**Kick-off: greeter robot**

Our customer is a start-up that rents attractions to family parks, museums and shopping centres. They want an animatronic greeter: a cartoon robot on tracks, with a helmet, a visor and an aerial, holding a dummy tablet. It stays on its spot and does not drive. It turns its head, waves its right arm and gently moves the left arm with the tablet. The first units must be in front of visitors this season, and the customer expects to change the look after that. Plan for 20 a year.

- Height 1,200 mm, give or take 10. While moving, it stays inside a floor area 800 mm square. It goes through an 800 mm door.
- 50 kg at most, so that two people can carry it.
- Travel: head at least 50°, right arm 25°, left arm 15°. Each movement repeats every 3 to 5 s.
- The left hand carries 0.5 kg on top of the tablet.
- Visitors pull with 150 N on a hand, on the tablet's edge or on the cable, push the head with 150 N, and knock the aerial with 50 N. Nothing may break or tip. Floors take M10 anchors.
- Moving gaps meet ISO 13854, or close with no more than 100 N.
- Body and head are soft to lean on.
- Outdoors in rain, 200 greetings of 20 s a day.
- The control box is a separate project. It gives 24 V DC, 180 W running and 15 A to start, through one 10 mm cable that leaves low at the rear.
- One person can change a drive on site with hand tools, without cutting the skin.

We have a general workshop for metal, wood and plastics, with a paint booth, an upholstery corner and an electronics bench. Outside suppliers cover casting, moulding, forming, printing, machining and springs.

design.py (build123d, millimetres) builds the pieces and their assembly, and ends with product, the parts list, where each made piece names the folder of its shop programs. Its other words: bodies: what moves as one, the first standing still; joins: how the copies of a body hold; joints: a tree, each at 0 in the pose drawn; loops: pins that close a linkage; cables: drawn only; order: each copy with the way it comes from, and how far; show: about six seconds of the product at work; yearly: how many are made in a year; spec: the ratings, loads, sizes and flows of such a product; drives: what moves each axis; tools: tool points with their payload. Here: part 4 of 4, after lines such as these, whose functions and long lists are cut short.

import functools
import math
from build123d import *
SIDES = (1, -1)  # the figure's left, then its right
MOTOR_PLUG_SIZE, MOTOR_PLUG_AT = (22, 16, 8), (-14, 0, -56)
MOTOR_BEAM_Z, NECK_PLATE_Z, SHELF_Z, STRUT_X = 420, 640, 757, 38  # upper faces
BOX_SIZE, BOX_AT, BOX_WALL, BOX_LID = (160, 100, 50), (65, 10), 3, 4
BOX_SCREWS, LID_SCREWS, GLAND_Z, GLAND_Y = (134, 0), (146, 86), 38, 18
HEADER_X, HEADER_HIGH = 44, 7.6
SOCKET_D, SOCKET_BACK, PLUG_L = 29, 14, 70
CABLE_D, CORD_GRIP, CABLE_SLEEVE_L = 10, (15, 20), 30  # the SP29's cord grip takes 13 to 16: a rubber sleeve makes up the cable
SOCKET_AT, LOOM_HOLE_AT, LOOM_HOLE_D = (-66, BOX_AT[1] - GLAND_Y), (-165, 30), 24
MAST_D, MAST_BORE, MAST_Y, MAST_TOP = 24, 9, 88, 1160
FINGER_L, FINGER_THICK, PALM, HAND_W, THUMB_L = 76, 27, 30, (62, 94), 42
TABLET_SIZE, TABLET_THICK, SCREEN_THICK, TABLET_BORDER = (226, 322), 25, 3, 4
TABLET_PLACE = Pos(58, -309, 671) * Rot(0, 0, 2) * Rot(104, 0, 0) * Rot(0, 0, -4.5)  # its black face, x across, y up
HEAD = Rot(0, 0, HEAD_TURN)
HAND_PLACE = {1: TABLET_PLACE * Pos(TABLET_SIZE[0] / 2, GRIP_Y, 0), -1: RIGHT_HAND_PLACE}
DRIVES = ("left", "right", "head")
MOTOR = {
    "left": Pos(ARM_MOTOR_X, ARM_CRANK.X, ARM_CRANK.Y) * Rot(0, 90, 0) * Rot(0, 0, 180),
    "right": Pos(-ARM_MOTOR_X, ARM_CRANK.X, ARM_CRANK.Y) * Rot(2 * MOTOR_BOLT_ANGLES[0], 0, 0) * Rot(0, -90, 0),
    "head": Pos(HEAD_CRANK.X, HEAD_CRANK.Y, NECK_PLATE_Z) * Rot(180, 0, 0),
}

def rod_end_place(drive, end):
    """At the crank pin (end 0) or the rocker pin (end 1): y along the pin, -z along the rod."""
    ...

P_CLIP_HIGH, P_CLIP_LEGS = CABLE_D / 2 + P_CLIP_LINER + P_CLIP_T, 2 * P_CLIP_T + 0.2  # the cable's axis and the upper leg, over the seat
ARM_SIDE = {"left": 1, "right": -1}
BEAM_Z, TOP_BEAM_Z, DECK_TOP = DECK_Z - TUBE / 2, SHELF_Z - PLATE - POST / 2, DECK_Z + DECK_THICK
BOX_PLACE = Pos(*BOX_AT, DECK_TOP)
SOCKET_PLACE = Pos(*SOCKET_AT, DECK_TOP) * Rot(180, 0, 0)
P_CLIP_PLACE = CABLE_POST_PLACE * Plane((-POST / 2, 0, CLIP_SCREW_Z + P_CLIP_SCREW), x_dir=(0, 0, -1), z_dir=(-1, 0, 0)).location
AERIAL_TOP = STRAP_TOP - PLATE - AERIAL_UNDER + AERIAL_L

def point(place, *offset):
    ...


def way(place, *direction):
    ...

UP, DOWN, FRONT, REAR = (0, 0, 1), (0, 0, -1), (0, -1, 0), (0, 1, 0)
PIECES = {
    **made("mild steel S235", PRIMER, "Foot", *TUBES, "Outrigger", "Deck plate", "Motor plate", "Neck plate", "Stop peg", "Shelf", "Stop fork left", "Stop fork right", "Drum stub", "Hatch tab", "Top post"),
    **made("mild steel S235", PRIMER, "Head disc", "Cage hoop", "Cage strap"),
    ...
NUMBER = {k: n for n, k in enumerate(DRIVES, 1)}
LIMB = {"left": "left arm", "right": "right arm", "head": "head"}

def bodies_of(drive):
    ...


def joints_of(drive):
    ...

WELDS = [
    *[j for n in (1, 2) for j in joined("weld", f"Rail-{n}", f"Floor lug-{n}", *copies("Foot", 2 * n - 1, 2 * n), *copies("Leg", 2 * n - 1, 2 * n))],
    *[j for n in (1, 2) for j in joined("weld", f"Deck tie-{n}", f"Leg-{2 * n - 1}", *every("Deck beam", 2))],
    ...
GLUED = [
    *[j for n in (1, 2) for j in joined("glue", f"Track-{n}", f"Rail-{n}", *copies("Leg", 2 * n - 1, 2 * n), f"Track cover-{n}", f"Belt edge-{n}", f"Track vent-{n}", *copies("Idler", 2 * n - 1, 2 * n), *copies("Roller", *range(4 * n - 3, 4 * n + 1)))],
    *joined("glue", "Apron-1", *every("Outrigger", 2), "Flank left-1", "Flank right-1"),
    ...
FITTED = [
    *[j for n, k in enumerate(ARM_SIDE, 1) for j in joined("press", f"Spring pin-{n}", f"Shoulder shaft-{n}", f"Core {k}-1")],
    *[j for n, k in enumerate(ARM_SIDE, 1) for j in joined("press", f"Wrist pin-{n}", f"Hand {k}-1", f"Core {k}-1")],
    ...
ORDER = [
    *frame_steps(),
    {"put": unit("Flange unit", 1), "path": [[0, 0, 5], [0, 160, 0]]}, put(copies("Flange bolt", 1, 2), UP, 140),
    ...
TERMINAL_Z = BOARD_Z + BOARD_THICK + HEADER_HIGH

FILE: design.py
def from_box(x, y):
    """From a header on the fuse board up and out through the gland beside it."""
    spots = (((HEADER_X, TERMINAL_Z), (0, 1)), ((HEADER_X + GLAND_Z - TERMINAL_Z, GLAND_Z), (1, 0)), ((BOX_SIZE[0] / 2 + 25, GLAND_Z), (1, 0)))
    return [(point(BOX_PLACE, x * out, y * GLAND_Y, up), (x * along, 0, rise)) for (out, up), (along, rise) in spots]


def to_motor(drive, run):
    """The last straight run into a motor's plug."""
    place = MOTOR[drive] * Pos(MOTOR_PLUG_AT) * Pos(-MOTOR_PLUG_SIZE[0] / 2, 0, 0)
    return [(point(place, -back, 0, 0), way(place, 1, 0, 0)) for back in (run, 0)]


def cable(d, *spots):
    return {"d": d, "finish": "black rubber", "through": [["frame", list(at), list(heading)] for at, heading in spots]}


LOOP_X, LOOP_Z = BOX_AT[0] + BOX_SIZE[0] / 2 + 25, DECK_TOP + GLAND_Z
LOOP_Y = {s: BOX_AT[1] + s * GLAND_Y for s in SIDES}
CABLES = [
    cable(
        CABLE_D, *[(point(SOCKET_PLACE, 0, 0, PLUG_L - CORD_GRIP[1] + run), DOWN) for run in (0, CABLE_SLEEVE_L)], *[(point(P_CLIP_PLACE, 0, y, P_CLIP_HIGH), REAR) for y in (36, -12)],
        ((SOCKET_AT[0], 150, 100), DOWN), ((SOCKET_AT[0], 240, 5), REAR), ((-190, 340, 5), (-1, 0, 0)), ((-330, 340, 5), (-1, 0, 0)),
    ),
    cable(6, *from_box(-1, -1), (point(SOCKET_PLACE, 0, 0, -SOCKET_BACK), DOWN)),
    cable(6, *from_box(1, 1), ((LOOP_X + 22, LOOP_Y[1], LOOP_Z + 22), UP), ((LOOP_X, LOOP_Y[1], LOOP_Z + 44), (-1, 0, 0)), ((70, 6, LOOP_Z + 42), (-1, -0.3, 0)), *to_motor("left", 90)),
    cable(6, *from_box(1, -1), ((LOOP_X + 22, LOOP_Y[-1], LOOP_Z + 22), UP), ((LOOP_X, LOOP_Y[-1], LOOP_Z + 44), (-1, 0, 0)), ((110, LOOP_Y[-1], LOOP_Z + 32), (-1, 0, 0)), ((40, 14, LOOP_Z + 28), (-1, 0.6, 0)), ((-16, 48, 420), (-0.3, 0.2, 1)), *to_motor("right", 60)),
    cable(6, *from_box(-1, 1), ((*LOOM_HOLE_AT, 450), UP), ((*LOOM_HOLE_AT, NECK_PLATE_Z + 10), UP), ((-115, 26, NECK_PLATE_Z - MOTOR_PLUG_AT[2]), (1, 0, 0)), *to_motor("head", 90)),
]

product = {
    "name": "Tracked animatronic greeter robot",
    "yearly": 20,
    "pieces": PIECES,
    "bodies": {"frame": [], **{name: members for k in DRIVES for name, members in bodies_of(k).items()}},
    "joins": [*WELDS, *GLUED, *FITTED],
    "joints": [joint for k in DRIVES for joint in joints_of(k)],
    "loops": [{"between": [f"{k} rod", LIMB[k]], "at": point(rod_end_place(k, 1), 0, 0, 0), "axis": way(MOTOR[k], 0, 0, 1)} for k in DRIVES],
    # The worms hold any pose without a brake. The controllers slow the cranks to 15 rpm, and the linkages set the ranges.
    # Each rocker drives its shaft through a slip hub, set on the bench: left arm 9 N m (it needs 6 with its payload), right arm 4 (1.5), head 2.
    # With the arm's weight, the tablet then closes on the breastplate with 70 N at most and the right forearm on the chest with 50, at the
    # dead centres too; within 143 mm of the left shoulder's axis the force passes 100 N. Without power, about 40 N lifts an arm off whatever it holds.
    # A visitor's pull slips the hub until the stop lever meets its fork or peg, 1 degree beyond the stroke: no worm sees more than 1.6 N m.
    # In the next turn of the crank the same stops push a slipped limb back into step.
    # The chin keeps an even 4 from its dish at any angle of the head, so no finger gets in.
    "drives": [{"joint": f"{k} crank", "by": [f"Gearmotor-{n}", f"Gearmotor spindle-{n}"], "rated": 6, "peak": 12, "speed": 90, "brake": False} for k, n in NUMBER.items()],
    # The tablet itself is drawn; the payload comes on top of it.
    "tools": [{"on": "Hand left-1", "at": point(HAND_PLACE[1], 0, 0, 0), "payload_kg": 0.5}],
    # Rail: 24 V DC, 15 A, from the control box, which stands apart with its supply, stop button and relay, sensor and speaker.
    # Each motor has its own pair of wires from its own reversing speed controller (H-bridge); the stop button drops their supply.
    # A controller gives 5 A to start, 15 A for all three. Over 1.5 A after that is a jam in the linkage, and it stops its motor.
    # A jog switch on the box runs each motor either way, for setting the rods.
    # Ground cable, 10 x 0.75 mm2, to the SP29 socket (10 A a pin): 3 motor pairs, 3 park signals and their 0 V.
    # A sleeve makes it up to the plug's cord grip, and a P-clip on the frame takes any tug before the plug.
    # From there the socket's potted lead, 6 x 0.75 and 4 x 0.25 mm2 in a sleeve, to header J1 of the fuse board (8 A a pin).
    # Left, right and head motor: 1.1 A with a slipping hub, 2.5 A at rated torque, 5 A at peak. The self-resetting fuses F1 to F3 (RXEF185, 72 V)
    # hold 1.85 A, ride through a start, and open from 3.7 A: on a stalled motor or a shorted lead, within what a controller gives.
    # Then headers J2 to J4, and a lead 4 x 0.75 mm2 each (motor pair, park switch pair). No current runs through the frame.
    # No brakes, encoders or fans, and no cable crosses a joint. Nothing in the figure is above 24 V, so it has no earth.
    "cables": CABLES,
    "order": ORDER,
    "show": [
        {"move": {"head crank": 180, "left crank": 120, "right crank": 180}, "seconds": 2, "steady": True},
        {"move": {"head crank": 360, "left crank": 240, "right crank": 360}, "seconds": 2, "steady": True},
        {"move": {"head crank": 540, "left crank": 360, "right crank": 540}, "seconds": 2, "steady": True},
    ],
    # It stands by itself; where visitors can reach it, two M10 floor anchors go through its lugs.
    # Service: four screws free the hatch with the drum, which bares motors, cranks and junction box; head and shoulder top come off for the rockers' pins.
    "spec": {
        "grams": 35000, "volts": 24, "watts": 180, "size": [None, None, 1200],
        # A visitor pulls on a hand, pulls the tablet's free edge down, pushes or pulls it square to its face, or knocks the antenna.
        "loads": [
            *[{"on": f"Hand {k}-1", "newtons": 150, "way": DOWN, "at": point(HAND_PLACE[side], 0, 0, FINGER_THICK)} for k, side in ARM_SIDE.items()],
            *[
                {"on": "Tablet-1", "newtons": 150, "way": push, "at": point(TABLET_PLACE, -TABLET_SIZE[0] / 2, 0, -TABLET_THICK / 2)}
                for push in (DOWN, way(TABLET_PLACE, 0, 0, -1), way(TABLET_PLACE, 0, 0, 1))
            ],
            {"on": "Aerial rod-1", "newtons": 50, "way": (1, 0, 0), "at": point(HEAD, 0, MAST_Y, AERIAL_TOP)},
        ],
    },
}
